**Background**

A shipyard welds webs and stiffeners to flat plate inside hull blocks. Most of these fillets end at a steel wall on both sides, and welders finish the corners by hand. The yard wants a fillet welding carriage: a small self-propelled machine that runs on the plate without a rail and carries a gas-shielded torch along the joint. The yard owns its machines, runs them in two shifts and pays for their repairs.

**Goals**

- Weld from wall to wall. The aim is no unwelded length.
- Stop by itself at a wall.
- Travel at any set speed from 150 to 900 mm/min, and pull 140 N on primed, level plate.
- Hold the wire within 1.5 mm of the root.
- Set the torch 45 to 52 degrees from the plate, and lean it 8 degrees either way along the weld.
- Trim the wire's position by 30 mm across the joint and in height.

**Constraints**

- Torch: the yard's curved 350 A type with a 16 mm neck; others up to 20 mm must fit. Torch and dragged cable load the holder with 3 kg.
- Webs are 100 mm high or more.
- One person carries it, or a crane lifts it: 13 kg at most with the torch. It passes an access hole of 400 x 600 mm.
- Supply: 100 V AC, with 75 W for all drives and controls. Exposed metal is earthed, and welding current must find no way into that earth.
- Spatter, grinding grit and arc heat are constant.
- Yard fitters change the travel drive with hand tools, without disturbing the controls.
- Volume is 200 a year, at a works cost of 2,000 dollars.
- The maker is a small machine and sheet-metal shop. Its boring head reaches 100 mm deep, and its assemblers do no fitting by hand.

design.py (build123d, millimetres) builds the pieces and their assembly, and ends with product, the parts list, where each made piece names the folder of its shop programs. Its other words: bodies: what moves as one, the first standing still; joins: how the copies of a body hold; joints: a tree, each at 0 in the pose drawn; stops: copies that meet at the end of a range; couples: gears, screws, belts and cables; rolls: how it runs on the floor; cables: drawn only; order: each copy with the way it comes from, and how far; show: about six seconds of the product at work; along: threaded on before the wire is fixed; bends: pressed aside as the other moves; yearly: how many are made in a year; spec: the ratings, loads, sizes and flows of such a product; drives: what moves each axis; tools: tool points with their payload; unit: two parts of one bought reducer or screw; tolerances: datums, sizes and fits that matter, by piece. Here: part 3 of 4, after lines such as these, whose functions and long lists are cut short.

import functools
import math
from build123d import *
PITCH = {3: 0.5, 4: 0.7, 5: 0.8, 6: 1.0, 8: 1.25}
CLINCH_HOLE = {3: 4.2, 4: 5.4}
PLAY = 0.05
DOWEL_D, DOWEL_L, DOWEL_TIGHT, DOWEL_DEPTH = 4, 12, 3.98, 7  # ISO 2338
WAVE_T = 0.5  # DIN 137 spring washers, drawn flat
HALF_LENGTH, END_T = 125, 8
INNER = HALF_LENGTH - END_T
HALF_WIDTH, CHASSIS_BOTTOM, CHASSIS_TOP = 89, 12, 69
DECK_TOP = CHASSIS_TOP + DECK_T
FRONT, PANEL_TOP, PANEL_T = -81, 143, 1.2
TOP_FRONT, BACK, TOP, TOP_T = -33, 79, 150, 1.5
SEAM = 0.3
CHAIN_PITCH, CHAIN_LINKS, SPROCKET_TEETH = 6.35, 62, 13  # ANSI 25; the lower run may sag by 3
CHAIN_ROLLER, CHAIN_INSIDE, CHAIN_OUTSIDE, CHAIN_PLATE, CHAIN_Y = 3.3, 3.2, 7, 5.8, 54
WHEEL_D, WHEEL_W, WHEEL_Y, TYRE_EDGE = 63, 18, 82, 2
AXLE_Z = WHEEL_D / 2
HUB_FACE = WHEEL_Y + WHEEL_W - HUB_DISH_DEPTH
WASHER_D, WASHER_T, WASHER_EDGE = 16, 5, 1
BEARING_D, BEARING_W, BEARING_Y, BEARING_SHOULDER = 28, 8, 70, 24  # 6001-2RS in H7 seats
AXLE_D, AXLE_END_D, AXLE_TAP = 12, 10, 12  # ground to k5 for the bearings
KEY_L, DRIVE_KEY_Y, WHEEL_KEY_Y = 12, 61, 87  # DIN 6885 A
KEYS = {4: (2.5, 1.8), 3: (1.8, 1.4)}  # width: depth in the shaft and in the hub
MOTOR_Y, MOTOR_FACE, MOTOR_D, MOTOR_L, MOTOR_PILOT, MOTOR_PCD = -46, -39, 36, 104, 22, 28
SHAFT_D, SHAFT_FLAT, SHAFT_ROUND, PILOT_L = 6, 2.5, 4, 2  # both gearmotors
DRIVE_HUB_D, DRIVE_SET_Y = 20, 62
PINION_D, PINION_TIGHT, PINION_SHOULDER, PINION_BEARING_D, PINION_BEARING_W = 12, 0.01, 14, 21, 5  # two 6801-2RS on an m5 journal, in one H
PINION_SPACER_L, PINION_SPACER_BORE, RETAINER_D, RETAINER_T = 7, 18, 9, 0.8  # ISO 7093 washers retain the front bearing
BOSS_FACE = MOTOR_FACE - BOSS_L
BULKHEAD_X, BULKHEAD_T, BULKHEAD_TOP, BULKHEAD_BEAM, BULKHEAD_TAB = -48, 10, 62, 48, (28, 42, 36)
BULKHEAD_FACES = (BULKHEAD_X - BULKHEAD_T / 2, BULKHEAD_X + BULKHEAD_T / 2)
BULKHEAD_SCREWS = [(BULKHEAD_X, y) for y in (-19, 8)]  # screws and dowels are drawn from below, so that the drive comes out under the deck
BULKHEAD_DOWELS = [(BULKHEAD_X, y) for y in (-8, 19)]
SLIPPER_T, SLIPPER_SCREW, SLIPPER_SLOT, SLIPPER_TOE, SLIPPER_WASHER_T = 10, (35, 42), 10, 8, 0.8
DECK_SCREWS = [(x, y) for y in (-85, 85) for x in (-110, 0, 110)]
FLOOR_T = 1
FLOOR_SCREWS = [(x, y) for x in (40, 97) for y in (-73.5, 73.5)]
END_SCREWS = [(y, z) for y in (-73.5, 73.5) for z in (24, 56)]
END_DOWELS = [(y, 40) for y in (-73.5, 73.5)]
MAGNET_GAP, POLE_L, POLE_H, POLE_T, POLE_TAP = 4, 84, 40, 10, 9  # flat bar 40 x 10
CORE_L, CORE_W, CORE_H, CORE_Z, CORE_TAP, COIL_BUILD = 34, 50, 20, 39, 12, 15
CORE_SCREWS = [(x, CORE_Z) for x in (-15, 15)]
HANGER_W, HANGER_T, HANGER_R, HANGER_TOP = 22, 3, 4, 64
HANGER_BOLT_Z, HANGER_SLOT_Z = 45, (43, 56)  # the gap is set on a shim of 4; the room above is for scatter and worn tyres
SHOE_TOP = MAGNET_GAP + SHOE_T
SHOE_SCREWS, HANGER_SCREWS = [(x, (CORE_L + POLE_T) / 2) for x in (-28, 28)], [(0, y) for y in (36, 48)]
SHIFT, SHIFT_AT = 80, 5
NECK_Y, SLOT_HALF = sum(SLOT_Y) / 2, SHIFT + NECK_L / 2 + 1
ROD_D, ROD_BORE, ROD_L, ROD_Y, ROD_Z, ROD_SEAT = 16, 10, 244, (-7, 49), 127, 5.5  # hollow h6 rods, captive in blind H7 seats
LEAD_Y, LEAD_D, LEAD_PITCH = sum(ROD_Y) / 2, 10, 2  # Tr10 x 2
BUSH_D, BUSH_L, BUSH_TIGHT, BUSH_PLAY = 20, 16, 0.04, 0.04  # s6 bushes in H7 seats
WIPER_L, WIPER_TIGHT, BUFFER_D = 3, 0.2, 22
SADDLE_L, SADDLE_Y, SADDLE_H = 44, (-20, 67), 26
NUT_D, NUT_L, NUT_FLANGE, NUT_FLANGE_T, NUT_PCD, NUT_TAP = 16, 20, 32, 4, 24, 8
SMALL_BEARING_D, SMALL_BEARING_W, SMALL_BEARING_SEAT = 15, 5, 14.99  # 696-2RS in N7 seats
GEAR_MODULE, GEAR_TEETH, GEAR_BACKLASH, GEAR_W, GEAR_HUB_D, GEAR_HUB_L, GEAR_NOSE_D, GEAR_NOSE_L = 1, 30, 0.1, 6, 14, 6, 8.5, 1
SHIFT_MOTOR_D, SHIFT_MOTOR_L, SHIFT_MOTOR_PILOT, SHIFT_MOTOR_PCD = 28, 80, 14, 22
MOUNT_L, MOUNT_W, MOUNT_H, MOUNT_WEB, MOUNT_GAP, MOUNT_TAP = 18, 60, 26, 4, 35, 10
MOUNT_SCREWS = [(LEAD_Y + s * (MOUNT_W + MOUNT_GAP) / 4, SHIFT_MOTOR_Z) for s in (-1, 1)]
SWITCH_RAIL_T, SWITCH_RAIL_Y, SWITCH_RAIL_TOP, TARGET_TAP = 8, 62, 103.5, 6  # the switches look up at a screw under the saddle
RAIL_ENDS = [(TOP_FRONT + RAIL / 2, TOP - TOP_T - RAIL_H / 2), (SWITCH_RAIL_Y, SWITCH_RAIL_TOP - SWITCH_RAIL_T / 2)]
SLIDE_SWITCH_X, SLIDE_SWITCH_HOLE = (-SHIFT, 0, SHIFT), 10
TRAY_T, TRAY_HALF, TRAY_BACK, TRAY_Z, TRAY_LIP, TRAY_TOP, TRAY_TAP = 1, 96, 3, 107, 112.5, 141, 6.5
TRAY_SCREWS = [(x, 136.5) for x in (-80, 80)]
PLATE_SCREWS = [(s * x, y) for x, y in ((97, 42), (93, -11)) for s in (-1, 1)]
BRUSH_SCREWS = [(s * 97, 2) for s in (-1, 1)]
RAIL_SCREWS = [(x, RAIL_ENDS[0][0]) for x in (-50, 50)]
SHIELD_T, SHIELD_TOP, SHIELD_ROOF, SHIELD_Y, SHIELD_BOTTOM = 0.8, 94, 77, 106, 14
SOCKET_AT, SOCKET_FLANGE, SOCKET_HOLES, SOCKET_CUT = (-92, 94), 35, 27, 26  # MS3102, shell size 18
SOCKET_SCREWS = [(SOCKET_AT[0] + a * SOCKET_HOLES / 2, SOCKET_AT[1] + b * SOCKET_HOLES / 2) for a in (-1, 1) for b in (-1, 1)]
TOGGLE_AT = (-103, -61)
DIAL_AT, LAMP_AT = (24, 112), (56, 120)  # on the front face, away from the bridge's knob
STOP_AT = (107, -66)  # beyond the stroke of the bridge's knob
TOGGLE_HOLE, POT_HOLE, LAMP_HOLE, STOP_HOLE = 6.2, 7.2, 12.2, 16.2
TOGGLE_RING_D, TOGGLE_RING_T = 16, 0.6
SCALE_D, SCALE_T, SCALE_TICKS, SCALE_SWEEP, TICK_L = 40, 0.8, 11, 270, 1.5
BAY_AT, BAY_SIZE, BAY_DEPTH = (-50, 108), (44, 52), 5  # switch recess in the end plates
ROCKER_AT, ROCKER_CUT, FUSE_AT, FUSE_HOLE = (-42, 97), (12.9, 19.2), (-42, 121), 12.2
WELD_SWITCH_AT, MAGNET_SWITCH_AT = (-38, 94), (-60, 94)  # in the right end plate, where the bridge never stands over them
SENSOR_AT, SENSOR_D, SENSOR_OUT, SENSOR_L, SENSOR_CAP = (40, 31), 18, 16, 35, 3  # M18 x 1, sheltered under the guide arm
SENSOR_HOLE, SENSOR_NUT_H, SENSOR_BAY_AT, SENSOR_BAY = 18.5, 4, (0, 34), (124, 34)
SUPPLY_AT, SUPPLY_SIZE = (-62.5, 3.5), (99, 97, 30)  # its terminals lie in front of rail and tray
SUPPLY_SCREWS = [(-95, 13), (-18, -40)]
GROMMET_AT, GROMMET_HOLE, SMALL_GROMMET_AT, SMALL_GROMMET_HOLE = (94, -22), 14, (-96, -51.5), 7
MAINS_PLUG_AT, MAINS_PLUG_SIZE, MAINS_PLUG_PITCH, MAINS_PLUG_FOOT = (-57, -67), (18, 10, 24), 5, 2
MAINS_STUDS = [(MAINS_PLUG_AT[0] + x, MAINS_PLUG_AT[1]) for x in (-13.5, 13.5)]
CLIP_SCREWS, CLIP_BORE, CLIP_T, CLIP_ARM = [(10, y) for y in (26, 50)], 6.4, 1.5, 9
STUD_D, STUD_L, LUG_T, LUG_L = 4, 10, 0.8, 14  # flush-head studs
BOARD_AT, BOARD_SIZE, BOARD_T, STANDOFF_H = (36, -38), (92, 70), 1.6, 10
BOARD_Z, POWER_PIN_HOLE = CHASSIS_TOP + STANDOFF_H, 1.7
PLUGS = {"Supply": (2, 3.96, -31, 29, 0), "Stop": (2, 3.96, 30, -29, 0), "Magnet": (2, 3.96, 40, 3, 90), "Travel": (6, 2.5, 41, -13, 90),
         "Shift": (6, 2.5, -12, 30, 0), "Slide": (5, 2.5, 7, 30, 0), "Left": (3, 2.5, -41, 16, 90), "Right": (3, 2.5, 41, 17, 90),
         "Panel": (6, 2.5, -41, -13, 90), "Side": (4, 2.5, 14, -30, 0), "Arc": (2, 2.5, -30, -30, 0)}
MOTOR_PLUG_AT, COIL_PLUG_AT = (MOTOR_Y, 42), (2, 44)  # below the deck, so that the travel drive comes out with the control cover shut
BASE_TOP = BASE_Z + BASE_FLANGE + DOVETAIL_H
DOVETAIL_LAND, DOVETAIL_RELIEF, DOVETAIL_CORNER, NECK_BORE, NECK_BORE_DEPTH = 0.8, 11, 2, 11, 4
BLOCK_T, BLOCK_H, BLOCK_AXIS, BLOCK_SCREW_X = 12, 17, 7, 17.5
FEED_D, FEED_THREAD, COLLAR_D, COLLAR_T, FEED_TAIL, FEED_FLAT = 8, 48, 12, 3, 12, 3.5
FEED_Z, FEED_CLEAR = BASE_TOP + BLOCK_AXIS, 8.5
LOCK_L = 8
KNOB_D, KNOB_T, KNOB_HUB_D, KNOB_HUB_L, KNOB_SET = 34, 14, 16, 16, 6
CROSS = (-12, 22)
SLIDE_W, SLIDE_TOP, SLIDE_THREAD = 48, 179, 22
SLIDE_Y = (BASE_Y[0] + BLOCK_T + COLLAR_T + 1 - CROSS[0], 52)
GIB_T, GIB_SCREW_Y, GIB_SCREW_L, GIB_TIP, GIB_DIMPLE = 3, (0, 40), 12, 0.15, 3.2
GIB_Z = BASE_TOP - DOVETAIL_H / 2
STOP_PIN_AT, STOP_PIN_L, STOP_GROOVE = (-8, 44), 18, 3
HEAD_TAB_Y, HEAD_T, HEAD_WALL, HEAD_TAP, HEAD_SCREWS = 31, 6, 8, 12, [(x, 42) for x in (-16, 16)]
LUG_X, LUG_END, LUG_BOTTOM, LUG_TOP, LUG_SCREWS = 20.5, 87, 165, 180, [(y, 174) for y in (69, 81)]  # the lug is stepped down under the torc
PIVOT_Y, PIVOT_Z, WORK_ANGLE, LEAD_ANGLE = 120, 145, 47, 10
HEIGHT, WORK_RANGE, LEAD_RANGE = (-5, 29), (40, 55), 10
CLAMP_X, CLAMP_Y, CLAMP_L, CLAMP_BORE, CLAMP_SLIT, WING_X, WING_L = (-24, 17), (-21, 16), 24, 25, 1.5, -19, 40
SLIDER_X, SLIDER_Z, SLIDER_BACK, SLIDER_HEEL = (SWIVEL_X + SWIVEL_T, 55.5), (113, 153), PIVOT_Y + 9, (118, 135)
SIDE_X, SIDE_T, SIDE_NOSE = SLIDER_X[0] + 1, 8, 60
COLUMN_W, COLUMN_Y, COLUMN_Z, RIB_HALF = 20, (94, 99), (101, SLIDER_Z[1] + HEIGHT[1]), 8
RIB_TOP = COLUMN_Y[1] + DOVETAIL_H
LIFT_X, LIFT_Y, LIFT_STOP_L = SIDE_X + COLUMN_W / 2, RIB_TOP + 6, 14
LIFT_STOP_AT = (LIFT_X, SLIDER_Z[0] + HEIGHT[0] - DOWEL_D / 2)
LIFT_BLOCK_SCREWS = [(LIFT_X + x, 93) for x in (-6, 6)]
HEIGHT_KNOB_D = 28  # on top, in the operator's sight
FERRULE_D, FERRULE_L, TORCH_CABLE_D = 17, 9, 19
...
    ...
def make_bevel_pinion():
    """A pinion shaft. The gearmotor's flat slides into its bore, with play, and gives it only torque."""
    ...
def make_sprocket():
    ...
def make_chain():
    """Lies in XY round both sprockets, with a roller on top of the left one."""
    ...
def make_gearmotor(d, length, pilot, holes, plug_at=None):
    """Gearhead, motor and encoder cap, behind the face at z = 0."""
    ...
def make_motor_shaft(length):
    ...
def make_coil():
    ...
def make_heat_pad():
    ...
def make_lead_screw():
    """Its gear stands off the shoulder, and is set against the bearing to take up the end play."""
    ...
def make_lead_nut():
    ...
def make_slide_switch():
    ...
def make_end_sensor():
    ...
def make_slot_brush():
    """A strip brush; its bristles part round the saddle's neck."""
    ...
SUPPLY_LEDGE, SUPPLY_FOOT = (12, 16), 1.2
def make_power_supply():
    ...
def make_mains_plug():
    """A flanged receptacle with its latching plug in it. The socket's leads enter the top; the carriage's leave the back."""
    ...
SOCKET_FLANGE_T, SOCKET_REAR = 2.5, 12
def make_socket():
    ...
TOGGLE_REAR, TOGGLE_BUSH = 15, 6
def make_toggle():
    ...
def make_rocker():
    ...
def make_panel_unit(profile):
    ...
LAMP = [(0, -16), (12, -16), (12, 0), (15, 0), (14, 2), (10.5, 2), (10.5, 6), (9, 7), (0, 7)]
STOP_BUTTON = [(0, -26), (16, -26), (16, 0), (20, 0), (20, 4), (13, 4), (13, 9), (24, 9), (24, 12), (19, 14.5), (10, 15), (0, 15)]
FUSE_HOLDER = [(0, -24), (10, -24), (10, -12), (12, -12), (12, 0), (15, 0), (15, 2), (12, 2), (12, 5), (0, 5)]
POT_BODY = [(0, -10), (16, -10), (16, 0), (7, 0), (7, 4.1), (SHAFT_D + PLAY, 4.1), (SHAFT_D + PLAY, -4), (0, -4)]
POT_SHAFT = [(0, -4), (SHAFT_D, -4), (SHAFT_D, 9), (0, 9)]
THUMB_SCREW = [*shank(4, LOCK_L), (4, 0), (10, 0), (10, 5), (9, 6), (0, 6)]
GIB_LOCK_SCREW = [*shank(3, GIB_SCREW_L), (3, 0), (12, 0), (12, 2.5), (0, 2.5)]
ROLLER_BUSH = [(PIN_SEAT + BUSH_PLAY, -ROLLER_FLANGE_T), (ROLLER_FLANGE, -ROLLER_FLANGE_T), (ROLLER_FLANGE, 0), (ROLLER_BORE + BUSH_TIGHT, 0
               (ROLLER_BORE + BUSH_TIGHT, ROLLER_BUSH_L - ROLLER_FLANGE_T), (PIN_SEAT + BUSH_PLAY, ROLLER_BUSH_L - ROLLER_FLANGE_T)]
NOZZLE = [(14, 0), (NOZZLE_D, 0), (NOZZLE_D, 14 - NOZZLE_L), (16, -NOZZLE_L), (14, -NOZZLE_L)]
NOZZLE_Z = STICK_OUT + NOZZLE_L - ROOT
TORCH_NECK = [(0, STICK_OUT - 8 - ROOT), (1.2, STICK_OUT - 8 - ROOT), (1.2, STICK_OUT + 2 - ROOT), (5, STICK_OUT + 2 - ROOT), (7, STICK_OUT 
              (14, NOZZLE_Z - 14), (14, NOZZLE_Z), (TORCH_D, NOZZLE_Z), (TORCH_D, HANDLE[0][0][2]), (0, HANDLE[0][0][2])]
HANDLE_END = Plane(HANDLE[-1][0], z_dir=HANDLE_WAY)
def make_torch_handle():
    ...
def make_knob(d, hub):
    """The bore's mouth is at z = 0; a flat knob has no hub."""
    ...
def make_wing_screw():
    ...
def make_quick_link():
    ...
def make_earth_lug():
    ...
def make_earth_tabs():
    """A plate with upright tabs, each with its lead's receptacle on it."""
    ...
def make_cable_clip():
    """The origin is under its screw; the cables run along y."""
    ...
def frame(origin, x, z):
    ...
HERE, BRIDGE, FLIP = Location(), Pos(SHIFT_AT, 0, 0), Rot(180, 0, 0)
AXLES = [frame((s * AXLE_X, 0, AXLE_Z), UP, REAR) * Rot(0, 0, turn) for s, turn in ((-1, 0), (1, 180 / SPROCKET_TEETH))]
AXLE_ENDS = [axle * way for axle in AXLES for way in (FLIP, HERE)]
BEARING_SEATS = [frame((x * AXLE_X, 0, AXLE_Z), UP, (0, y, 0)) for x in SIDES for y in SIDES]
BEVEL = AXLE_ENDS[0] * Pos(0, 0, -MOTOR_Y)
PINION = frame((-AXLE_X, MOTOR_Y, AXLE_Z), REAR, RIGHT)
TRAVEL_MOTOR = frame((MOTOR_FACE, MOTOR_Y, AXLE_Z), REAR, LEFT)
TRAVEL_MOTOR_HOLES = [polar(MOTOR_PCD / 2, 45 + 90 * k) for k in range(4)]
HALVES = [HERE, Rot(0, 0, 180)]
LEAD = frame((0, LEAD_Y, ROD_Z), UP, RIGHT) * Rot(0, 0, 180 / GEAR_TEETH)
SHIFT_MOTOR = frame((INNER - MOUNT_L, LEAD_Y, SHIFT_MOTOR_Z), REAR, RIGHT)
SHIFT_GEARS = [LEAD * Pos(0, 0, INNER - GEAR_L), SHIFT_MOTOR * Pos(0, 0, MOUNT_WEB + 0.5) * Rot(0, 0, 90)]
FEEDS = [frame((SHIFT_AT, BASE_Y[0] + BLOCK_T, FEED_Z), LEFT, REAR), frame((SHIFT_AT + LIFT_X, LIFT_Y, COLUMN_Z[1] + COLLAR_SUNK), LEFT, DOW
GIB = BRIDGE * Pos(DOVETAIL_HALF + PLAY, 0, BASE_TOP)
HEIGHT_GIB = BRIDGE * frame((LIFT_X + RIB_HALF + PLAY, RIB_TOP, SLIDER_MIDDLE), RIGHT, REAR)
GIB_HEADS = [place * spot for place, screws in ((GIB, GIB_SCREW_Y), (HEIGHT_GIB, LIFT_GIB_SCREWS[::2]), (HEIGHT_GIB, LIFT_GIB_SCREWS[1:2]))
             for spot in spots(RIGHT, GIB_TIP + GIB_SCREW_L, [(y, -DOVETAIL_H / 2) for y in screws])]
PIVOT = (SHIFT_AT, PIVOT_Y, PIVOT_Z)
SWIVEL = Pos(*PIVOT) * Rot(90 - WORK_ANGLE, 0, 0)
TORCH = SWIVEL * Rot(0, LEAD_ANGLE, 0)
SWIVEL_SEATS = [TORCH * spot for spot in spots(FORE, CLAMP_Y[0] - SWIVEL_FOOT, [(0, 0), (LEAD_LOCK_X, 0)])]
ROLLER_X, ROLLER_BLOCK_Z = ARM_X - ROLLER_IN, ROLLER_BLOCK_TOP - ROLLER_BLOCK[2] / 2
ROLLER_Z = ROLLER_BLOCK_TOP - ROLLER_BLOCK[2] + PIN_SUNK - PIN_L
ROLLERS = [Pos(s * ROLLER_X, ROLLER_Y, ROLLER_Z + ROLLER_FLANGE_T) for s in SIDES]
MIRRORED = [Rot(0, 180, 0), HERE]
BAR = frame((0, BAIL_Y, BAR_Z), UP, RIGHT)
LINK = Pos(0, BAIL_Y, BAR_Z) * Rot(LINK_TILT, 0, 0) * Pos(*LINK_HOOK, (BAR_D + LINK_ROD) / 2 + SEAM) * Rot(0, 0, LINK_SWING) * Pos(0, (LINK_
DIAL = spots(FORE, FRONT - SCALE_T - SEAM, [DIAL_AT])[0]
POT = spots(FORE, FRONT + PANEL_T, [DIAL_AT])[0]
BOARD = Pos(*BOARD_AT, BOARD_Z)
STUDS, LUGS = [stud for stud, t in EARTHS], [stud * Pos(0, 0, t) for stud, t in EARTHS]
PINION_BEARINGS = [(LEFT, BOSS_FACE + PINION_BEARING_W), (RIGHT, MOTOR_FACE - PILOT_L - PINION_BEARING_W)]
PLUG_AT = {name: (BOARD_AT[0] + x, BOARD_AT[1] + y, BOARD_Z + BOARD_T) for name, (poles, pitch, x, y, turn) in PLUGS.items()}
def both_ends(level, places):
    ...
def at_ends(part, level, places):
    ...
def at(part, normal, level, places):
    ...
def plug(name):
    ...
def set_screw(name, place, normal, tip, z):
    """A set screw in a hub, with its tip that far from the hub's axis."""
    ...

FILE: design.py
SCREWS = {
    "Bulkhead screw": "ISO4762 M4x20", "Travel motor screw": "ISO7380 M3x25", "Slipper screw": "ISO4762 M4x16", "Hub set screw": "ISO4026 M4x4", "Gear set screw": "ISO4026 M3x4",
    "Wheel screw": "ISO10642 M4x12", "Core screw": "ISO10642 M5x20", "Shoe screw": "ISO10642 M4x12", "Hanger screw": "ISO10642 M4x8", "Hanger bolt": "ISO4017 M6x16", "Floor screw": "ISO7380 M3x6",
    "Deck screw": "ISO7380 M4x10", "Supply screw": "ISO7380 M3x6", "Clip screw": "ISO7380 M3x6", "Board screw": "ISO7380 M3x6", "End screw": "ISO10642 M5x16", "Rail screw": "ISO10642 M4x16",
    "Mount screw": "ISO10642 M4x16", "Shift motor screw": "ISO10642 M3x8", "Nut screw": "ISO4762 M3x10", "Target screw": "ISO7045 M3x5", "Switch screw": "ISO7380 M3x10",
    "Cover screw": "ISO7380 M3x6", "Socket screw": "ISO7045 M3x6", "Skirt screw": "ISO7380 M3x6", "Shield screw": "ISO7380 M3x8", "Top screw": "ISO7380 M4x10",
    "Plate screw": "ISO7380 M4x6", "Brush screw": "ISO7380 M4x10", "Dial set screw": "ISO4026 M3x12", "Neck screw": "ISO7380 M6x12", "Block screw": "ISO7045 M4x25",
    "Knob set screw": "ISO4026 M4x4", "Gib screw": f"ISO4026 M3x{GIB_SCREW_L}", "Head screw": "ISO7380 M5x16", "Lug screw": "ISO4762 M5x16", "Pivot screw": "ISO4762 M6x35",
    "Swivel screw": "ISO7380 M6x14", "Lead angle screw": "ISO7380 M5x14", "Spacer screw": "ISO10642 M5x20", "Arm screw": "ISO7380 M6x16", "Roller block screw": "ISO7380 M4x12", "Roller screw": "ISO4762 M5x20",
    "Leg screw": "ISO7380 M6x14", "Bar screw": "ISO7380 M6x16", "Sleeve set screw": "ISO4026 M3x3", "Tray screw": "ISO7380 M3x6",
}


@functools.cache
def screw(name):
    return make_screw(SCREWS[name])


if __name__ == "__main__":
    axle, hub, tyre, washer, sprocket, circlip = make_axle(), make_wheel_hub(), make_tyre(), make_wheel_washer(), make_sprocket(), make_circlip()
    inner_ring, outer_ring, small_inner, small_outer = make_ring(17.1, AXLE_D, BEARING_W), make_ring(BEARING_D, 17.1, BEARING_W), make_ring(8.9, SHAFT_D, SMALL_BEARING_W), make_ring(SMALL_BEARING_D, 8.9, SMALL_BEARING_W)
    drive_key, wheel_key, dowel, rod = make_key(4), make_key(3), make_pin(DOWEL_D, DOWEL_L), make_panel_unit(tube_profile(ROD_D, ROD_BORE, ROD_L))
    bush, wiper, roller_bush = make_ring(BUSH_D + BUSH_TIGHT, ROD_D + BUSH_PLAY, BUSH_L), make_ring(BUSH_D + WIPER_TIGHT, ROD_D + BUSH_PLAY, WIPER_L), make_panel_unit(ROLLER_BUSH)
    pinion_inner, pinion_outer = make_ring(14.9, PINION_D, PINION_BEARING_W), make_ring(PINION_BEARING_D, 14.9, PINION_BEARING_W)
    pole, hanger, floor, gear, toggle, switch_nut = make_pole(), make_magnet_hanger(), make_floor(), make_shift_gear(), make_toggle(), make_nut(6, 8, 1.6)
    shoe, stud, small_nut, feed_screw = make_pole_shoe(), make_pin(STUD_D, STUD_L, 0.2), make_nut(3, 5.5, 2.4), make_feed_screw()
    spacer, arm, roller_block, roller, roller_pin, leg, grip = make_arm_spacer(), make_guide_arm(), make_roller_block(), make_guide_roller(), make_roller_pin(), make_bail_leg(), make_grip()
    assembly = Compound(children=[
        HERE * make_chassis(),  # Chassis-1
        HERE * make_bulkhead(),  # Bulkhead-1
        *at(screw("Bulkhead screw"), DOWN, BULKHEAD_BEAM, BULKHEAD_SCREWS),  # Bulkhead screw
        *at(make_pull_dowel(), UP, BULKHEAD_BEAM, BULKHEAD_DOWELS),  # Bulkhead dowel
        TRAVEL_MOTOR * make_gearmotor(MOTOR_D, MOTOR_L, MOTOR_PILOT, TRAVEL_MOTOR_HOLES, (0, AXLE_Z - MOTOR_PLUG_AT[1])),  # Travel motor-1
        TRAVEL_MOTOR * make_motor_shaft(18),  # Travel motor shaft-1
        *at(make_ring(RETAINER_D, 3.2, RETAINER_T), LEFT, BOSS_FACE, MOTOR_SCREWS),  # Bearing retainer
        *at(screw("Travel motor screw"), LEFT, BOSS_FACE - RETAINER_T, MOTOR_SCREWS),  # Travel motor screw
        PINION * make_bevel_pinion(),  # Bevel pinion-1
        *[ring for way, level in PINION_BEARINGS for ring in at(pinion_outer, way, level, [(MOTOR_Y, AXLE_Z)])],  # Pinion bearing outer
        *[ring for way, level in PINION_BEARINGS for ring in at(pinion_inner, way, level, [(MOTOR_Y, AXLE_Z)])],  # Pinion bearing inner
        *at(make_pinion_spacer(), RIGHT, BOSS_FACE + PINION_BEARING_W, [(MOTOR_Y, AXLE_Z)]),  # Pinion spacer
        BEVEL * make_bevel_gear(),  # Bevel gear-1
        *[place * axle for place in AXLES],  # Axle
        *[place * Pos(0, 0, CHAIN_Y) * sprocket for place in AXLES],  # Sprocket
        *[AXLE_ENDS[k] * Pos(AXLE_D / 2 - KEYS[4][0], 0, DRIVE_KEY_Y) * drive_key for k in (0, 1, 3)],  # Drive key
        *[set_screw("Hub set screw", AXLE_ENDS[k], LEFT, AXLE_D / 2, DRIVE_SET_Y) for k in (0, 1, 3)],  # Hub set screw
        frame((0, CHAIN_Y, AXLE_Z), RIGHT, FORE) * make_chain(),  # Chain-1
        Pos(BULKHEAD_FACES[0], 0, 0) * make_chain_slipper(),  # Chain slipper-1
        *at(make_ring(9, 4.3, SLIPPER_WASHER_T), LEFT, BULKHEAD_FACES[0] - SLIPPER_T, [SLIPPER_SCREW]),  # Slipper washer
        *at(screw("Slipper screw"), LEFT, BULKHEAD_FACES[0] - SLIPPER_T - SLIPPER_WASHER_T, [SLIPPER_SCREW]),  # Slipper screw
        *[place * Pos(0, 0, BEARING_Y) * outer_ring for place in BEARING_SEATS],  # Axle bearing outer
        *[place * Pos(0, 0, BEARING_Y) * inner_ring for place in AXLE_ENDS],  # Axle bearing inner
        *[place * Pos(0, 0, BEARING_Y + BEARING_W + PLAY) * circlip for place in BEARING_SEATS],  # Circlip
        *[place * Pos(AXLE_END_D / 2 - KEYS[3][0], 0, WHEEL_KEY_Y) * wheel_key for place in AXLE_ENDS],  # Wheel key
        *[place * Pos(0, 0, WHEEL_Y) * hub for place in AXLE_ENDS],  # Wheel hub
        *[place * Pos(0, 0, WHEEL_Y) * tyre for place in AXLE_ENDS],  # Tyre
        *[place * Pos(0, 0, HUB_FACE) * washer for place in AXLE_ENDS],  # Wheel washer
        *[place * Pos(0, 0, HUB_FACE + WASHER_T) * screw("Wheel screw") for place in AXLE_ENDS],  # Wheel screw
        Pos(0, 0, CORE_Z) * make_magnet_core(),  # Magnet core-1
        Pos(0, 0, CORE_Z) * make_coil(),  # Magnet coil-1
        Pos(0, 0, CORE_Z + CORE_H / 2 + COIL_BUILD) * make_heat_pad(),  # Heat pad-1
        *[half * Pos(0, CORE_L / 2, SHOE_TOP) * pole for half in HALVES],  # Pole
        *[half * Pos(0, CORE_L / 2, MAGNET_GAP) * shoe for half in HALVES],  # Pole shoe
        *[half * spot * screw("Core screw") for half in HALVES for spot in spots(REAR, CORE_L / 2 + POLE_T, CORE_SCREWS)],  # Core screw
        *[half * hanger for half in HALVES],  # Magnet hanger
        *[half * spot * screw("Shoe screw") for half in HALVES for spot in spots(DOWN, MAGNET_GAP, SHOE_SCREWS)],  # Shoe screw
        *[half * spot * screw("Hanger screw") for half in HALVES for spot in spots(UP, SHOE_TOP + HANGER_T, HANGER_SCREWS)],  # Hanger screw
        *[half * spot * make_ring(12, 6.4, 1.6) for half in HALVES for spot in spots(REAR, HANGER_PATH[1][0] + HANGER_T / 2, [(0, HANGER_BOLT_Z)])],  # Hanger washer

        *[half * spot * screw("Hanger bolt") for half in HALVES for spot in spots(REAR, HANGER_PATH[1][0] + HANGER_T / 2 + 1.6, [(0, HANGER_BOLT_Z)])],  # Hanger bolt
        *[half * Pos(0, 0, CHASSIS_BOTTOM - FLOOR_T) * floor for half in HALVES],  # Floor
        *[half * spot * screw("Floor screw") for half in HALVES for spot in spots(DOWN, CHASSIS_BOTTOM - FLOOR_T, FLOOR_SCREWS)],  # Floor screw
        Pos(0, 0, CHASSIS_TOP) * make_deck(),  # Deck-1
        *at(screw("Deck screw"), UP, DECK_TOP, DECK_SCREWS),  # Deck screw
        *at(make_ring(CLINCH_HOLE[3], 3, STANDOFF_H), UP, CHASSIS_TOP, STANDOFFS),  # Standoff
        *at(make_clinch_nut(3), DOWN, CHASSIS_TOP, SUPPLY_SCREWS),  # Supply nut
        Pos(*GROMMET_AT, CHASSIS_TOP) * make_grommet(GROMMET_HOLE),  # Grommet-1
        Pos(*SMALL_GROMMET_AT, CHASSIS_TOP) * make_grommet(SMALL_GROMMET_HOLE),  # Small grommet-1
        *at(make_clinch_nut(3), DOWN, CHASSIS_TOP, CLIP_SCREWS),  # Clip nut
        *at(make_cable_clip(), UP, DECK_TOP, CLIP_SCREWS),  # Cable clip
        *at(screw("Clip screw"), UP, DECK_TOP + CLIP_T, CLIP_SCREWS),  # Clip screw
        *[place * stud for place in STUDS[:5] + STUDS[6:]],  # Earth stud
        STUDS[5] * stud,  # Cover earth stud-1
        *[place * make_earth_lug() for place in LUGS[:6]],  # Earth lug
        LUGS[6] * make_earth_tabs(),  # Earth tabs-1
        *[place * Pos(0, 0, LUG_T) * make_ring(9, 4.3, WAVE_T) for place in LUGS],  # Earth spring washer
        *[place * Pos(0, 0, LUG_T + WAVE_T) * make_nut(4, 7, 3.2) for place in LUGS],  # Earth nut
        *at(make_pin(3, STUD_L, 0.2), UP, CHASSIS_TOP, MAINS_STUDS),  # Connector stud
        Pos(*MAINS_PLUG_AT, DECK_TOP) * make_mains_plug(),  # Mains connector-1
        *at(small_nut, UP, DECK_TOP + MAINS_PLUG_FOOT, MAINS_STUDS),  # Connector nut
        Pos(*SUPPLY_AT, DECK_TOP) * make_power_supply(),  # Power supply-1
        *at(screw("Supply screw"), UP, DECK_TOP + SUPPLY_FOOT, SUPPLY_SCREWS),  # Supply screw
        BOARD * make_controller_board(),  # Controller board-1
        *at(screw("Board screw"), UP, BOARD_Z + BOARD_T, STANDOFFS),  # Board screw
        plug("Supply"),  # Supply plug-1
        plug("Stop"),  # Stop plug-1
        plug("Magnet"),  # Magnet plug-1
        plug("Travel"),  # Travel plug-1
        plug("Shift"),  # Shift plug-1
        plug("Slide"),  # Slide plug-1
        plug("Left"),  # Left plug-1
        plug("Right"),  # Right plug-1
        plug("Panel"),  # Panel plug-1
        plug("Side"),  # Side plug-1
        plug("Arc"),  # Arc plug-1
        HERE * make_left_end_plate(),  # Left end plate-1
        HERE * make_right_end_plate(),  # Right end plate-1
        *at_ends(screw("End screw"), HALF_LENGTH, END_SCREWS),  # End screw
        *at_ends(dowel, HALF_LENGTH - DOWEL_L - 1, END_DOWELS),  # End dowel
        *at_ends(make_end_sensor(), HALF_LENGTH, [SENSOR_AT]),  # End sensor
        *[nut for level in (INNER + BAY_DEPTH - SENSOR_NUT_H, HALF_LENGTH) for nut in at_ends(make_nut(SENSOR_D, 24, SENSOR_NUT_H), level, [SENSOR_AT])],  # Sensor nut
        frame((-HALF_LENGTH, *ROCKER_AT), UP, LEFT) * make_rocker(),  # Power switch-1
        *at(make_panel_unit(FUSE_HOLDER), LEFT, -HALF_LENGTH, [FUSE_AT]),  # Fuse holder
        *at(make_nut(12, 14, 2), RIGHT, -INNER - BAY_DEPTH, [FUSE_AT]),  # Fuse nut
        frame((INNER + BAY_DEPTH, *WELD_SWITCH_AT), UP, RIGHT) * toggle,  # Weld switch-1
        frame((INNER + BAY_DEPTH, *MAGNET_SWITCH_AT), UP, RIGHT) * toggle,  # Magnet switch-1
        *at(switch_nut, RIGHT, HALF_LENGTH, [WELD_SWITCH_AT, MAGNET_SWITCH_AT]),  # Switch nut
        *at(rod, RIGHT, -ROD_L / 2, [(y, ROD_Z) for y in ROD_Y]),  # Guide rod
        *at_ends(make_ring(BUFFER_D, ROD_D - SEAM, INNER - SHIFT - SADDLE_L / 2), SHIFT + SADDLE_L / 2, [(y, ROD_Z) for y in ROD_Y]),  # Buffer
        BRIDGE * make_saddle(),  # Saddle-1
        *[BRIDGE * spot * bush for spot in both_ends(SADDLE_L / 2 - WIPER_L - BUSH_L, [(y, ROD_Z) for y in ROD_Y])],  # Saddle bush
        *[BRIDGE * spot * wiper for spot in both_ends(SADDLE_L / 2 - WIPER_L, [(y, ROD_Z) for y in ROD_Y])],  # Rod wiper
        *at(screw("Target screw"), DOWN, SADDLE_BOTTOM, [(SHIFT_AT, SWITCH_RAIL_Y)]),  # Target screw
        *at(make_lead_nut(), LEFT, SHIFT_AT - SADDLE_L / 2, [(LEAD_Y, ROD_Z)]),  # Lead nut
        *at(screw("Nut screw"), LEFT, SHIFT_AT - SADDLE_L / 2 - NUT_FLANGE_T, NUT_SCREWS),  # Nut screw
        LEAD * make_lead_screw(),  # Lead screw-1
        *at_ends(small_outer, INNER, [(LEAD_Y, ROD_Z)]),  # Screw bearing outer
        *at_ends(small_inner, INNER, [(LEAD_Y, ROD_Z)]),  # Screw bearing inner
        *[place * gear for place in SHIFT_GEARS],  # Shift gear
        *[set_screw("Gear set screw", place, RIGHT, SHAFT_FLAT, GEAR_HUB_L / 2) for place in SHIFT_GEARS],  # Gear set screw
        SHIFT_MOTOR * make_motor_mount(),  # Motor mount-1
        SHIFT_MOTOR * make_gearmotor(SHIFT_MOTOR_D, SHIFT_MOTOR_L, SHIFT_MOTOR_PILOT, SHIFT_MOTOR_SCREWS),  # Shift motor-1
        SHIFT_MOTOR * Rot(0, 0, 90) * make_motor_shaft(16),  # Shift motor shaft-1
        *[SHIFT_MOTOR * spot * screw("Shift motor screw") for spot in spots(UP, MOUNT_WEB, SHIFT_MOTOR_SCREWS)],  # Shift motor screw
        *at(screw("Mount screw"), RIGHT, HALF_LENGTH, MOUNT_SCREWS),  # Mount screw
        Pos(0, *RAIL_ENDS[0]) * make_front_rail(),  # Front rail-1
        HERE * make_spatter_tray(),  # Spatter tray-1
        *at(screw("Tray screw"), FORE, TOP_FRONT - TRAY_T, TRAY_SCREWS),  # Tray screw
        Pos(0, *RAIL_ENDS[1]) * make_switch_rail(),  # Switch rail-1
        *at_ends(screw("Rail screw"), HALF_LENGTH, RAIL_ENDS),  # Rail screw
        *at(make_slide_switch(), UP, SWITCH_RAIL_TOP, [(x, SWITCH_RAIL_Y) for x in SLIDE_SWITCH_X]),  # Slide switch
        *at(screw("Switch screw"), UP, SWITCH_RAIL_TOP + 4, [(x, SWITCH_RAIL_Y) for x, y in SLIDE_SWITCH_SCREWS]),  # Switch screw
        HERE * make_control_cover(),  # Control cover-1
        *at(screw("Cover screw"), UP, PANEL_TOP, PANEL_SCREWS),  # Cover screw
        *at(screw("Cover screw"), FORE, FRONT, FOOT_SCREWS),  # Cover screw
        *at(make_socket(), FORE, FRONT, [SOCKET_AT]),  # Socket
        *at(make_clinch_nut(3), REAR, FRONT + PANEL_T, SOCKET_SCREWS),  # Socket nut
        *at(screw("Socket screw"), FORE, FRONT - SOCKET_FLANGE_T, SOCKET_SCREWS),  # Socket screw
        Pos(*TOGGLE_AT, PANEL_TOP - PANEL_T) * toggle,  # Travel switch-1
        Pos(*TOGGLE_AT, PANEL_TOP) * make_ring(TOGGLE_RING_D, TOGGLE_HOLE, TOGGLE_RING_T),  # Switch ring-1
        Pos(*TOGGLE_AT, PANEL_TOP + TOGGLE_RING_T) * switch_nut,  # Switch nut-3
        Pos(*STOP_AT, PANEL_TOP) * make_panel_unit(STOP_BUTTON),  # Stop button-1
        frame((*STOP_AT, PANEL_TOP - PANEL_T), REAR, DOWN) * make_nut(16, 19, 3),  # Button nut-1
        *at(make_panel_unit(LAMP), FORE, FRONT, [LAMP_AT]),  # Pilot lamp
        *at(make_nut(12, 14, 2), REAR, FRONT + PANEL_T, [LAMP_AT]),  # Lamp nut
        POT * make_panel_unit(POT_BODY),  # Potentiometer-1
        POT * make_panel_unit(POT_SHAFT),  # Potentiometer shaft-1
        *at(make_speed_scale(), FORE, FRONT, [DIAL_AT]),  # Speed scale
        *at(make_nut(7, 10, 2), FORE, FRONT - SCALE_T, [DIAL_AT]),  # Potentiometer nut
        DIAL * make_speed_dial(),  # Speed dial-1
        set_screw("Dial set screw", DIAL, FORE, SHAFT_D / 2, DIAL_SET_Z),  # Dial set screw-1
        HERE * make_top_cover(),  # Top cover-1
        Pos(0, 0, TOP) * make_slot_plate(),  # Slot plate-1
        Pos(0, 0, TOP - TOP_T) * make_slot_brush(),  # Slot brush-1
        *at(make_clinch_nut(4), DOWN, TOP - TOP_T, PLATE_SCREWS),  # Plate nut
        *at(screw("Plate screw"), UP, TOP + TOP_T, PLATE_SCREWS),  # Plate screw
        *at(screw("Brush screw"), UP, TOP + TOP_T, BRUSH_SCREWS),  # Brush screw
        *at(make_nut(4, 7, 3.2), DOWN, TOP - TOP_T - 3, BRUSH_SCREWS),  # Brush nut
        *at(screw("Top screw"), UP, TOP, RAIL_SCREWS),  # Top screw
        *at(screw("Skirt screw"), REAR, BACK, SKIRT_SCREWS),  # Skirt screw
        HERE * make_heat_shield(),  # Heat shield-1
        *at(screw("Shield screw"), REAR, BACK + SHIELD_T, SHIELD_SCREWS),  # Shield screw
        BRIDGE * make_bridge_base(),  # Bridge base-1
        *at(screw("Neck screw"), UP, BASE_TOP - NECK_BORE_DEPTH, [(SHIFT_AT, NECK_Y)]),  # Neck screw
        BRIDGE * make_bridge_slide(),  # Bridge slide-1
        GIB * make_gib(),  # Gib-1
        *[place * screw("Gib screw") for place in GIB_HEADS[:4]],  # Gib screw
        *at(small_nut, RIGHT, SHIFT_AT + SLIDE_W / 2, [(y, GIB_Z) for y in GIB_SCREW_Y]),  # Gib lock nut
        BRIDGE * Pos(*STOP_PIN_AT, SLIDE_TOP - STOP_PIN_L) * make_pin(DOWEL_D, STOP_PIN_L),  # Stop pin-1
        FEEDS[0] * make_screw_block(),  # Screw block-1
        *[FEEDS[0] * spot * screw("Block screw") for spot in spots(REAR, BLOCK_H - BLOCK_AXIS, [(x, -BLOCK_T / 2) for x, y in BLOCK_SCREWS])],  # Block screw
        *[FEEDS[0] * spot * make_panel_unit(THUMB_SCREW) for spot in spots(REAR, JOURNAL_D / 2 + LOCK_L, [(0, -BLOCK_T / 2)])],  # Lock screw
        *[place * feed_screw for place in FEEDS],  # Feed screw
        FEEDS[0] * Pos(0, 0, -BLOCK_T - PLAY) * make_knob(KNOB_D, KNOB_HUB_L),  # Knob-1
        FEEDS[1] * Pos(0, 0, -BLOCK_T - PLAY) * make_knob(HEIGHT_KNOB_D, 0),  # Height knob-1
        *[set_screw("Knob set screw", place, REAR, FEED_FLAT, -BLOCK_T - PLAY - KNOB_SET) for place in FEEDS],  # Knob set screw
        BRIDGE * make_head_block(),  # Head block-1
        *[BRIDGE * spot * screw("Head screw") for spot in spots(UP, HEAD_TOP, HEAD_SCREWS)],  # Head screw
        BRIDGE * make_side_plate(),  # Side plate-1
        *at(screw("Lug screw"), RIGHT, SHIFT_AT + SIDE_X + SIDE_T, LUG_SCREWS),  # Lug screw
        *[BRIDGE * spot * make_pin(DOWEL_D, LIFT_STOP_L) for spot in spots(REAR, COLUMN_Y[0], [LIFT_STOP_AT])],  # Height stop pin
        BRIDGE * make_height_block(),  # Height block-1
        *[BRIDGE * spot * screw("Block screw") for spot in spots(UP, LIFT_BLOCK_TOP, LIFT_BLOCK_SCREWS)],  # Block screw
        BRIDGE * make_height_slider(),  # Height slider-1
        HEIGHT_GIB * make_height_gib(),  # Height gib-1
        *at(small_nut, RIGHT, SHIFT_AT + SLIDER_X[1], SLIDER_SCREWS[::2]),  # Gib lock nut
        GIB_HEADS[4] * make_panel_unit(GIB_LOCK_SCREW),  # Height lock screw-1
        *at(screw("Pivot screw"), RIGHT, SHIFT_AT + SLIDER_X[1], [(PIVOT_Y, PIVOT_Z)]),  # Pivot screw
        SWIVEL * make_swivel(),  # Swivel-1
        SWIVEL_SEATS[0] * make_ring(12, 6.4, WAVE_T),  # Swivel spring washer-1
        SWIVEL_SEATS[0] * Pos(0, 0, WAVE_T) * screw("Swivel screw"),  # Swivel screw-1
        SWIVEL_SEATS[1] * make_ring(10, 5.3, WAVE_T),  # Lead angle spring washer-1
        SWIVEL_SEATS[1] * Pos(0, 0, WAVE_T) * screw("Lead angle screw"),  # Lead angle screw-1
        TORCH * make_torch_clamp(),  # Torch clamp-1
        *[TORCH * spot * Rot(0, 0, -30) * make_wing_screw() for spot in spots(REAR, CLAMP_Y[1], [(WING_X, 0)])],  # Wing screw
        TORCH * Pos(0, 0, -CLAMP_L / 2) * make_torch_sleeve(),  # Torch sleeve-1
        TORCH * make_panel_unit(TORCH_NECK),  # Torch neck-1
        TORCH * make_torch_handle(),  # Torch handle-1
        TORCH * Location(HANDLE_END) * make_pin(FERRULE_D, FERRULE_L, 1),  # Torch ferrule-1
        TORCH * Pos(0, 0, NOZZLE_Z) * make_panel_unit(NOZZLE),  # Gas nozzle-1
        *[Pos(s * HALF_LENGTH, 0, ARM_Z) * turn * spacer for s, turn in zip(SIDES, MIRRORED)],  # Arm spacer
        *at_ends(screw("Spacer screw"), ARM_X, END_TAPS[5]),  # Spacer screw
        *[Pos(s * (ARM_X + ARM_T / 2), 0, 0) * arm for s in SIDES],  # Guide arm
        *at_ends(screw("Arm screw"), ARM_X + ARM_T, [(y, ARM_Z) for y in ARM_SCREW_Y]),  # Arm screw
        *[Pos(s * ROLLER_X, ROLLER_Y, ROLLER_BLOCK_Z) * turn * roller_block for s, turn in zip(SIDES, MIRRORED)],  # Roller block
        *at_ends(screw("Roller block screw"), ARM_X + ARM_T, ROLLER_BLOCK_SCREWS),  # Roller block screw
        *[Pos(s * ROLLER_X, ROLLER_Y, ROLLER_Z) * roller_pin for s in SIDES],  # Roller pin
        *[place * roller for place in ROLLERS],  # Guide roller
        *[place * end * roller_bush for place in ROLLERS for end in (HERE, Pos(0, 0, ROLLER_L) * FLIP)],  # Roller bush
        *[Pos(s * ROLLER_X, ROLLER_Y, ROLLER_BLOCK_TOP - PIN_SUNK) * screw("Roller screw") for s in SIDES],  # Roller screw
        *at_ends(make_ring(LEG_WASHER_D, 6.4, LEG_WASHER_T), HALF_LENGTH, LEG_SCREW_AT),  # Leg washer
        *[Pos(s * (BAR_HALF + LEG_T / 2), *LEG_FOOT) * Rot(-LEG_LEAN, 0, 0) * leg for s in SIDES],  # Bail leg
        *at_ends(screw("Leg screw"), BAR_HALF + LEG_T, LEG_SCREW_AT),  # Leg screw
        BAR * make_handle_bar(),  # Handle bar-1
        *at_ends(screw("Bar screw"), BAR_HALF + LEG_T, [(BAIL_Y, BAR_Z)]),  # Bar screw
        *at_ends(grip, (EYE_SLEEVE_L + SEAM) / 2, [(BAIL_Y, BAR_Z)]),  # Grip
        BAR * Pos(0, 0, -EYE_SLEEVE_L / 2) * make_eye_sleeve(),  # Eye sleeve-1
        set_screw("Sleeve set screw", BAR, LEFT, BAR_CORE_D / 2, 0),  # Sleeve set screw-1
        Pos(0, BAIL_Y, EYE_FOOT_Z) * make_lifting_eye(),  # Lifting eye-1
        LINK * make_quick_link(),  # Quick link-1
    ])


# ================================================================ the product
def copies(name, *numbers):
    """copies("Pin", 3) gives Pin-1 to Pin-3; copies("Pin", 3, 4) gives Pin-3 to Pin-4."""
    first, last = (1, *numbers) if len(numbers) == 1 else numbers
    return [f"{name}-{k}" for k in range(first, last + 1)]


def one(*names, k=1):
    return [f"{name}-{k}" for name in names]


def made(name, material, finish, **more):
    return name, {"folder": name.lower().replace(" ", "_"), "material": material, "finish": finish, **more}


def thread(d, pitch, start, end, male=False):
    return {"male": male, "d": d, "pitch": pitch, "from": list(start), "to": list(end)}


def unit(name, material, finish, grams, *threads, **more):
    return {"bought": name, "material": material, "finish": finish, "grams": grams, **({"threads": list(threads)} if threads else {}), **more}


def put(names, way=None, travel=40, **more):
    return {"put": [names] if isinstance(names, str) else names, **({"from": list(way), "travel": travel} if way else {}), **more}


def group(name, *steps):
    return {"group": name, "steps": list(steps)}


def way_of(place, local):
    return tuple((place * Pos(*local)).position - place.position)


def minus(way):
    return tuple(-v for v in way)


def route(d, finish, *corners, body="frame"):
    """A cable from corner to corner, with bends of over three diameters."""
    corners = [Vector(c) for c in corners]
    ways = [(b - a).normalized() for a, b in zip(corners, corners[1:])]
    through = [(corners[0], ways[0])]
    for corner, before, after in zip(corners[1:], ways, ways[1:]):
        cut = 3.3 * d * math.tan(math.radians(before.get_angle(after) / 2))
        through += [(corner - before * cut, before), (corner + after * cut, after)]
    return {"d": d, "finish": finish, "through": [[body, list(p), list(w)] for p, w in through + [(corners[-1], ways[-1])]]}


def lead(d, name, level, *corners, finish="grey plastic"):
    """From a plug on the board up to that level, and on through the corners."""
    x, y, z = PLUG_AT[name]
    return route(d, finish, (x, y, z + 10), (x, y, level), *corners)


ALU, SHEET_ALU, STEEL, PALE, BRIGHT = "aluminium 6061-T6", "aluminium 5052-H32", "mild steel S235", "aluminium", "zinc steel"
TRAVEL_UNIT = "geared DC motor 24 V 15 W 3000 rpm, 250:1, 3 N m, with encoder, sunk socket and keyed, latching plug with pull tab"
SHIFT_UNIT = "geared DC motor 24 V 6 W 5000 rpm, 10:1, 0.08 N m, with encoder"
LEAD_UNIT, POT_UNIT, TORCH_UNIT = "lead screw Tr10x2 with machined ends and flanged bronze nut", "potentiometer 10 k linear, M7 bush", "curved MAG torch 350 A"
PLATED = ("Wheel screw", "End screw", "Rail screw", "Mount screw", "Leg screw", "Bar screw", "Arm screw", "Roller block screw", "Lug screw", "Pivot screw", "Shield screw", "Skirt screw")
hub_thread = lambda z: thread(4, 0.7, (-DRIVE_HUB_D / 2, 0, z), (-AXLE_D / 2, 0, z))
face_threads = lambda holes: [thread(3, 0.5, (x, y, 0), (x, y, -6)) for x, y in holes]
toggle_switch = lambda kind: unit(f"toggle switch {kind} 30 V 3 A, M6 bush", "bakelite", "nickel", 4, thread(6, 0.75, (0, 0, TOGGLE_BUSH), (0, 0, 0), True))
knob_thread = lambda d: thread(4, 0.7, (0, d / 2, -KNOB_SET), (0, FEED_D / 2, -KNOB_SET))
panel_nut = lambda d, pitch, high, grams: unit(f"panel nut M{d}x{pitch}", "brass C360", "nickel", grams, thread(d, pitch, (0, 0, 0), (0, 0, high)))

pieces = dict([
    made("Chassis", "aluminium A356", "#dcdcd6 paint"), made("Bulkhead", ALU, PALE), made("Pinion spacer", ALU, PALE), made("Chain slipper", "acetal (POM)", "white plastic"), made("Floor", SHEET_ALU, PALE),
    made("Axle", "steel C45", "blackened steel"), made("Wheel hub", ALU, "#2a2a2a paint"), made("Tyre", "rubber CR", "black rubber"), made("Wheel washer", "stainless steel 303", "stainless steel"),
    made("Magnet core", STEEL, BRIGHT), made("Pole", STEEL, "blackened steel"), made("Pole shoe", STEEL, "blackened steel"), made("Magnet hanger", "stainless steel 304", "stainless steel"), made("Deck", SHEET_ALU, PALE),
    made("Left end plate", ALU, PALE), made("Right end plate", ALU, PALE), made("Control cover", "steel DC01", "black paint"), made("Top cover", SHEET_ALU, PALE),
    made("Slot plate", SHEET_ALU, PALE), made("Heat shield", "stainless steel 304", "stainless steel"), made("Spatter tray", SHEET_ALU, PALE), made("Front rail", ALU, "black paint"), made("Switch rail", ALU, PALE),
    made("Speed scale", SHEET_ALU, PALE), made("Speed dial", "acetal (POM)", "black plastic"), made("Controller board", "FR4", "green"),
    made("Saddle", ALU, PALE), made("Shift gear", "steel C45", "blackened steel"), made("Motor mount", ALU, PALE),
    made("Bridge base", ALU, PALE), made("Bridge slide", ALU, PALE), made("Gib", "brass C360", "brass"), made("Screw block", ALU, PALE), made("Feed screw", "stainless steel 303", "stainless steel"),
    made("Head block", ALU, PALE), made("Side plate", ALU, PALE), made("Height slider", "brass C360", "nickel"), made("Height gib", "brass C360", "brass"), made("Height block", ALU, PALE),
    made("Swivel", STEEL, BRIGHT), made("Torch clamp", ALU, PALE),
    made("Torch sleeve", "phenolic laminate", "#d8cdb0 plastic"), made("Arm spacer", ALU, PALE), made("Guide arm", "structural steel S355", BRIGHT), made("Roller block", ALU, "#8c8c8c paint"),
    made("Guide roller", "steel C45", "blackened steel"), made("Roller pin", "steel C45", "blackened steel"), made("Bail leg", "structural steel S355", BRIGHT), made("Handle bar", ALU, PALE),
    made("Grip", "acetal (POM)", "white plastic"), made("Eye sleeve", STEEL, "blackened steel"), made("Lifting eye", "stainless steel 304", "stainless steel"),
]) | {name: {"bought": size, **({"finish": BRIGHT} if name in PLATED else {})} for name, size in SCREWS.items()} | {
    f"{name} plug": unit(f"JST {'XH' if pitch < 3 else 'VH'} header with keyed plug, {poles} poles", "PA6", "white plastic", 1) for name, (poles, pitch, *place) in PLUGS.items()} | {
    "End dowel": {"bought": "ISO2338 4x12"}, "Stop pin": {"bought": "ISO2338 4x18"}, "Height stop pin": {"bought": "ISO2338 4x14"}, "Hanger washer": {"bought": "ISO7089 M6"}, "Slipper washer": {"bought": "ISO7089 M4"},
    "Axle bearing outer": {"bought": "BEARING 6001"}, "Axle bearing inner": {"bought": "BEARING 6001"}, "Screw bearing outer": {"bought": "BEARING 696"}, "Screw bearing inner": {"bought": "BEARING 696"},
    "Pinion bearing outer": {"bought": "BEARING 6801"}, "Pinion bearing inner": {"bought": "BEARING 6801"}, "Connector stud": {"bought": "STUD M3x10"}, "Connector nut": {"bought": "ISO4032 M3"},
    "Bulkhead dowel": unit("pull dowel DIN 7979 D 5x20", "steel", "steel", 2.8), "Bearing retainer": unit("large washer ISO 7093 M3", "steel", BRIGHT, 0.35), "Leg washer": unit("thick washer DIN 7349 M6", "steel", BRIGHT, 4.6),

    "Standoff": {"bought": "STANDOFF M3x10"}, "Supply nut": {"bought": "CLINCH M3"}, "Clip nut": {"bought": "CLINCH M3"}, "Socket nut": {"bought": "CLINCH M3"}, "Plate nut": {"bought": "CLINCH M4"},
    "Earth stud": {"bought": "STUD M4x10"}, "Cover earth stud": {"bought": "STUD M4x10", "finish": "black paint"}, "Earth nut": {"bought": "ISO4032 M4"}, "Gib lock nut": {"bought": "ISO4032 M3"},
    "Earth spring washer": {"bought": "DIN137 M4"}, "Swivel spring washer": {"bought": "DIN137 M6"}, "Lead angle spring washer": {"bought": "DIN137 M5"}, "Brush nut": {"bought": "ISO4032 M4"},
    "Power switch": {"bought": "SWITCH rocker"}, "Weld switch": toggle_switch("on-off"), "Magnet switch": toggle_switch("on-off"), "Travel switch": toggle_switch("on-off-on"),
    "Travel motor": unit(TRAVEL_UNIT, "steel", "steel", 460, *face_threads(TRAVEL_MOTOR_HOLES)), "Travel motor shaft": unit(TRAVEL_UNIT, "steel", "steel", 6),
    "Shift motor": unit(SHIFT_UNIT, "steel", "steel", 180, *face_threads(SHIFT_MOTOR_SCREWS)), "Shift motor shaft": unit(SHIFT_UNIT, "steel", "steel", 5),
    "Bevel pinion": unit("hardened bevel pinion shaft m1 z15, journal 12 m5, bore 6 with flat", "steel", "blackened steel", 19),
    "Bevel gear": unit("hardened bevel gear m1 z36, bore 12 with keyway", "steel", "blackened steel", 45, hub_thread(DRIVE_SET_Y + MOTOR_Y)),
    "Sprocket": unit(f"sprocket ANSI 25, {SPROCKET_TEETH} teeth, bore 12 with keyway", "steel", "blackened steel", 28, hub_thread(DRIVE_SET_Y - CHAIN_Y)),
    "Chain": unit(f"roller chain ANSI 25, {CHAIN_LINKS} links", "steel", "steel", 53),
    "Drive key": unit("parallel key DIN 6885 A 4x4x12", "steel", "steel", 1.4), "Wheel key": unit("parallel key DIN 6885 A 3x3x12", "steel", "steel", 0.8),
    "Circlip": unit("circlip DIN 472 28x1.2", "spring steel", "blackened steel", 1.8, flexible=True),
    "Magnet coil": unit("potted magnet coil 24 V 32 W hot, 1100 turns, 14.7 ohm cold, class F, with sunk socket and keyed, latching plug with pull tab", "copper", "black plastic", 560),
    "Heat pad": unit("self-adhesive soft gap pad 50 x 34 x 6, 3 W/mK", "silicone", "grey rubber", 28),
    "Grommet": unit("cable grommet 14 x 11, panel 3", "rubber EPDM", "black rubber", 1), "Small grommet": unit("cable grommet 7 x 4, panel 3", "rubber EPDM", "black rubber", 0.4),
    "Earth lug": unit("ring terminal M4, to 2.5 mm2", "copper", "tin", 1), "Earth tabs": unit("earth distributor for an M4 stud, six tabs 4.8 with locking receptacles", "brass C260", "tin", 7),
    "Mains connector": unit("flanged connector with keyed, latching plug, 3 poles, earth first, 250 V 10 A", "PA6 V0", "white plastic", 7),
    "Cable clip": unit("P-clip 6.4 for M3", "PA6", "white plastic", 0.5),
    "Power supply": unit("enclosed power supply 100 V AC to 24 V 75 W", "aluminium", "aluminium", 250),
    "End sensor": unit("inductive proximity sensor M18x1 24 V PNP, quasi-flush, range 12 mm", "brass C360", "nickel", 35, thread(SENSOR_D, 1, (0, 0, SENSOR_OUT - SENSOR_CAP), (0, 0, SENSOR_OUT - SENSOR_L), True)),
    "Sensor nut": panel_nut(SENSOR_D, 1, SENSOR_NUT_H, 7), "Switch nut": panel_nut(6, 0.75, 1.6, 0.4), "Fuse nut": panel_nut(12, 1, 2, 1), "Button nut": panel_nut(16, 1, 3, 2.5),
    "Lamp nut": panel_nut(12, 0.75, 2, 1), "Potentiometer nut": panel_nut(7, 0.75, 2, 0.7), "Switch ring": unit("dress ring 16 for a toggle switch with M6 bush", "brass C260", "nickel", 0.9),
    "Fuse holder": unit("panel fuse holder with fuse 5x20 T2A 250 V", "bakelite", "black plastic", 6, thread(12, 1, (0, 0, 0), (0, 0, -12), True)),
    "Stop button": unit("emergency stop button 16 mm, mushroom head 24, twist to release, normally closed, 24 V 3 A", "PA6", "#c0281e plastic", 14, thread(16, 1, (0, 0, 0), (0, 0, -12), True)),
    "Pilot lamp": unit("LED pilot lamp 12 mm, 5 V 0.1 W", "stainless steel 304", "stainless steel", 8, thread(12, 0.75, (0, 0, 0), (0, 0, -12), True)),
    "Potentiometer": unit(POT_UNIT, "steel", "steel", 8, thread(7, 0.75, (0, 0, 4.1), (0, 0, 0), True)), "Potentiometer shaft": unit(POT_UNIT, "brass C360", "black plastic", 3),
    "Socket": unit("flanged socket MS3102A18-11P, 5 pins, 13 A", "aluminium", "aluminium", 28),
    "Guide rod": unit("hardened and ground hollow shaft 16 h6 x 244, bore 10", "hardened shaft steel", "chrome", 235), "Saddle bush": unit("oil-filled plain bush 16x20x16", "sintered bronze", "bronze", 12),
    "Rod wiper": unit("shaft wiper 16x20x3", "rubber NBR", "black rubber", 0.5), "Buffer": unit("rubber buffer sleeve 22x15 for a 16 shaft", "rubber NBR", "black rubber", 3.5),
    "Roller bush": unit("insulating flanged plain bush 10x12x9, for 200 C", "PPS-GF40", "#c8b48c plastic", 0.9),
    "Lead screw": unit(LEAD_UNIT, "steel", "steel", 115), "Lead nut": unit(LEAD_UNIT, "phosphor bronze", "bronze", 33),
    "Slide switch": unit("flat inductive proximity sensor 24 V PNP, range 2.5 mm", "PBT-GF30", "#d87020 plastic", 5),
    "Slot brush": unit("strip brush 204 x 19, flame-retardant bristles", "PA6 V0", "black plastic", 12, flexible=True),
    "Lock screw": unit(f"knurled thumb screw M4x{LOCK_L}", "stainless steel 303", "stainless steel", 4, thread(4, 0.7, (0, 0, 0), (0, 0, -LOCK_L), True)),
    "Height lock screw": unit(f"knurled thumb screw DIN 653 M3x{GIB_SCREW_L}", "stainless steel 303", "stainless steel", 3, thread(3, 0.5, (0, 0, 0), (0, 0, -GIB_SCREW_L), True)),
    "Knob": unit("fluted knob 34, bore 8", "bakelite", "black plastic", 22, knob_thread(KNOB_HUB_D)),
    "Height knob": unit("flat fluted knob 28, brass bush, bore 8", "bakelite", "black plastic", 16, knob_thread(KNOB_HUB_D)),
    "Wing screw": unit(f"wing screw DIN 316 M5x{WING_L}", "steel", "blackened steel", 11, thread(5, 0.8, (0, 0, 0), (0, 0, -WING_L), True)),
    "Torch neck": unit(TORCH_UNIT, "brass C360", "chrome", 230, thread(14, 1, (0, 0, NOZZLE_Z), (0, 0, NOZZLE_Z - 14), True)),
    "Torch handle": unit(TORCH_UNIT, "bakelite", "black plastic", 130), "Torch ferrule": unit(TORCH_UNIT, "brass C360", "chrome", 15),
    "Gas nozzle": unit("gas nozzle 20 x 65, M14x1", "copper", "copper", 70, thread(14, 1, (0, 0, 0), (0, 0, -14))),
    "Quick link": unit("quick link 5.5 mm", "steel", "blackened steel", 28),
}
pieces["Feed screw"]["threads"] = [thread(FEED_D, PITCH[FEED_D], (0, 0, COLLAR_T + FEED_THREAD), (0, 0, COLLAR_T + FEED_RELIEF[1]), True)]
pieces["Bridge slide"]["threads"] = [thread(FEED_D, PITCH[FEED_D], (0, SLIDE_Y[0], FEED_Z), (0, SLIDE_Y[0] + SLIDE_THREAD, FEED_Z))]
pieces["Height slider"]["threads"] = [thread(FEED_D, PITCH[FEED_D], (LIFT_X, LIFT_Y, SLIDER_Z[1]), (LIFT_X, LIFT_Y, SLIDER_Z[1] - SLIDE_THREAD))]


def wheel_set(k):
    ends = (2 * k - 1, 2 * k)
    return one("Axle", "Sprocket", k=k) + [c for name in ("Axle bearing inner", "Wheel key", "Wheel hub", "Tyre", "Wheel washer", "Wheel screw") for c in copies(name, *ends)]


bodies = {
    "frame": ["Chassis-1"],
    "drive axle": wheel_set(1) + ["Bevel gear-1"] + copies("Drive key", 2) + copies("Hub set screw", 2),
    "second axle": wheel_set(2) + one("Drive key", "Hub set screw", k=3),
    "travel motor output": one("Travel motor shaft", "Bevel pinion") + copies("Pinion bearing inner", 2),
    "lead screw": one("Lead screw", "Shift gear", "Gear set screw") + copies("Screw bearing inner", 2),
    "shift motor output": ["Shift motor shaft-1", "Shift gear-2", "Gear set screw-2"],
    "saddle": one("Saddle", "Target screw", "Lead nut", "Bridge base", "Neck screw", "Screw block", "Lock screw") + copies("Saddle bush", 4) + copies("Rod wiper", 4) + copies("Nut screw", 2) + copies("Block screw", 2),
    "cross knob": one("Feed screw", "Knob", "Knob set screw"),
    "bridge": one("Bridge slide", "Gib", "Stop pin", "Head block", "Side plate", "Height stop pin", "Height block") + copies("Gib screw", 2) + copies("Gib lock nut", 2) + copies("Head screw", 2) + copies("Lug screw", 2) + copies("Block screw", 3, 4),
    "height knob": ["Feed screw-2", "Height knob-1", "Knob set screw-2"],
    "slider": one("Height slider", "Height gib", "Height lock screw") + copies("Gib screw", 3, 4) + copies("Gib lock nut", 3, 4),
    "swivel": one("Swivel", "Pivot screw"),
    "torch": one("Torch clamp", "Swivel screw", "Swivel spring washer", "Lead angle screw", "Lead angle spring washer", "Wing screw", "Torch sleeve", "Torch neck", "Torch handle", "Torch ferrule", "Gas nozzle"),
    "dial": one("Potentiometer shaft", "Speed dial", "Dial set screw"),
}
ARMS = list(enumerate(("left", "right"), 1))
for k, side in ARMS:
    bodies[f"{side} arm"] = one("Guide arm", "Roller block", "Roller pin", "Roller screw", k=k) + copies("Roller block screw", 2 * k - 1, 2 * k)
    bodies[f"{side} roller"] = [f"Guide roller-{k}"] + copies("Roller bush", 2 * k - 1, 2 * k)


def joint(name, kind, base, moves, where, axis, **more):
    return {"name": name, "type": kind, "on": base, "moves": moves, "at": list(where), "axis": list(axis), **more}


TORCH_AXIS, TORCH_NORMAL = way_of(TORCH, UP), way_of(TORCH, REAR)
SHIFT_RANGE, FEED_RATIO = [-SHIFT - SHIFT_AT, SHIFT - SHIFT_AT], -PITCH[FEED_D] / 360
joints = [
    joint("travel", "hinge", "frame", "drive axle", AXLES[0].position, REAR),
    joint("second axle", "hinge", "frame", "second axle", AXLES[1].position, REAR),
    joint("travel motor", "hinge", "frame", "travel motor output", PINION.position, RIGHT),
    joint("torch shift", "slide", "frame", "saddle", (SHIFT_AT, LEAD_Y, ROD_Z), RIGHT, range=SHIFT_RANGE),
    joint("lead screw", "hinge", "frame", "lead screw", LEAD.position, RIGHT),
    joint("shift motor", "hinge", "frame", "shift motor output", SHIFT_MOTOR.position, RIGHT),
    joint("cross knob", "hinge", "saddle", "cross knob", FEEDS[0].position, REAR, range=sorted(v / FEED_RATIO for v in CROSS), holds_by=one("Lock screw", "Feed screw")),
    joint("torch in and out", "slide", "saddle", "bridge", (SHIFT_AT, LEAD_Y, FEED_Z), REAR, range=list(CROSS)),
    joint("height knob", "hinge", "bridge", "height knob", FEEDS[1].position, UP, range=sorted(v / FEED_RATIO for v in HEIGHT)),
    joint("torch height", "slide", "bridge", "slider", (SHIFT_AT + LIFT_X, RIB_TOP, SLIDER_MIDDLE), UP, range=list(HEIGHT), holds_by=one("Height gib", "Side plate")),
    joint("work angle", "hinge", "slider", "swivel", PIVOT, LEFT, range=[v - WORK_ANGLE for v in WORK_RANGE], after={"height knob": 15 / FEED_RATIO}, holds_by=one("Pivot screw", "Height slider")),  # the range of use: it has no stops
    joint("lead angle", "hinge", "swivel", "torch", PIVOT, TORCH_NORMAL, range=[s * LEAD_RANGE - LEAD_ANGLE for s in SIDES], holds_by=one("Torch clamp", "Swivel")),
    joint("speed dial", "hinge", "frame", "dial", POT.position, FORE, range=[-SCALE_SWEEP / 2, SCALE_SWEEP / 2], holds_by=one("Potentiometer", "Potentiometer shaft")),
    *[joint(f"{side} arm", "slide", "frame", f"{side} arm", (SIDES[k - 1] * ARM_X, ARM_SCREW_Y[0], ARM_Z), REAR, range=list(ARM_RANGE), holds_by=[f"Arm screw-{2 * k}", f"Guide arm-{k}"]) for k, side in ARMS],
    *[joint(f"{side} roller", "hinge", f"{side} arm", f"{side} roller", (SIDES[k - 1] * ROLLER_X, ROLLER_Y, ROLLER_Z), UP) for k, side in ARMS],
]

END_PLATES, HUBS = one("Left end plate", "Right end plate"), ["Bevel gear-1", *copies("Sprocket", 2), *copies("Shift gear", 2)]
DECK_INSERTS = copies("Standoff", 4) + copies("Supply nut", 2) + copies("Clip nut", 2) + copies("Connector stud", 2) + ["Earth stud-1", "Earth stud-6"]
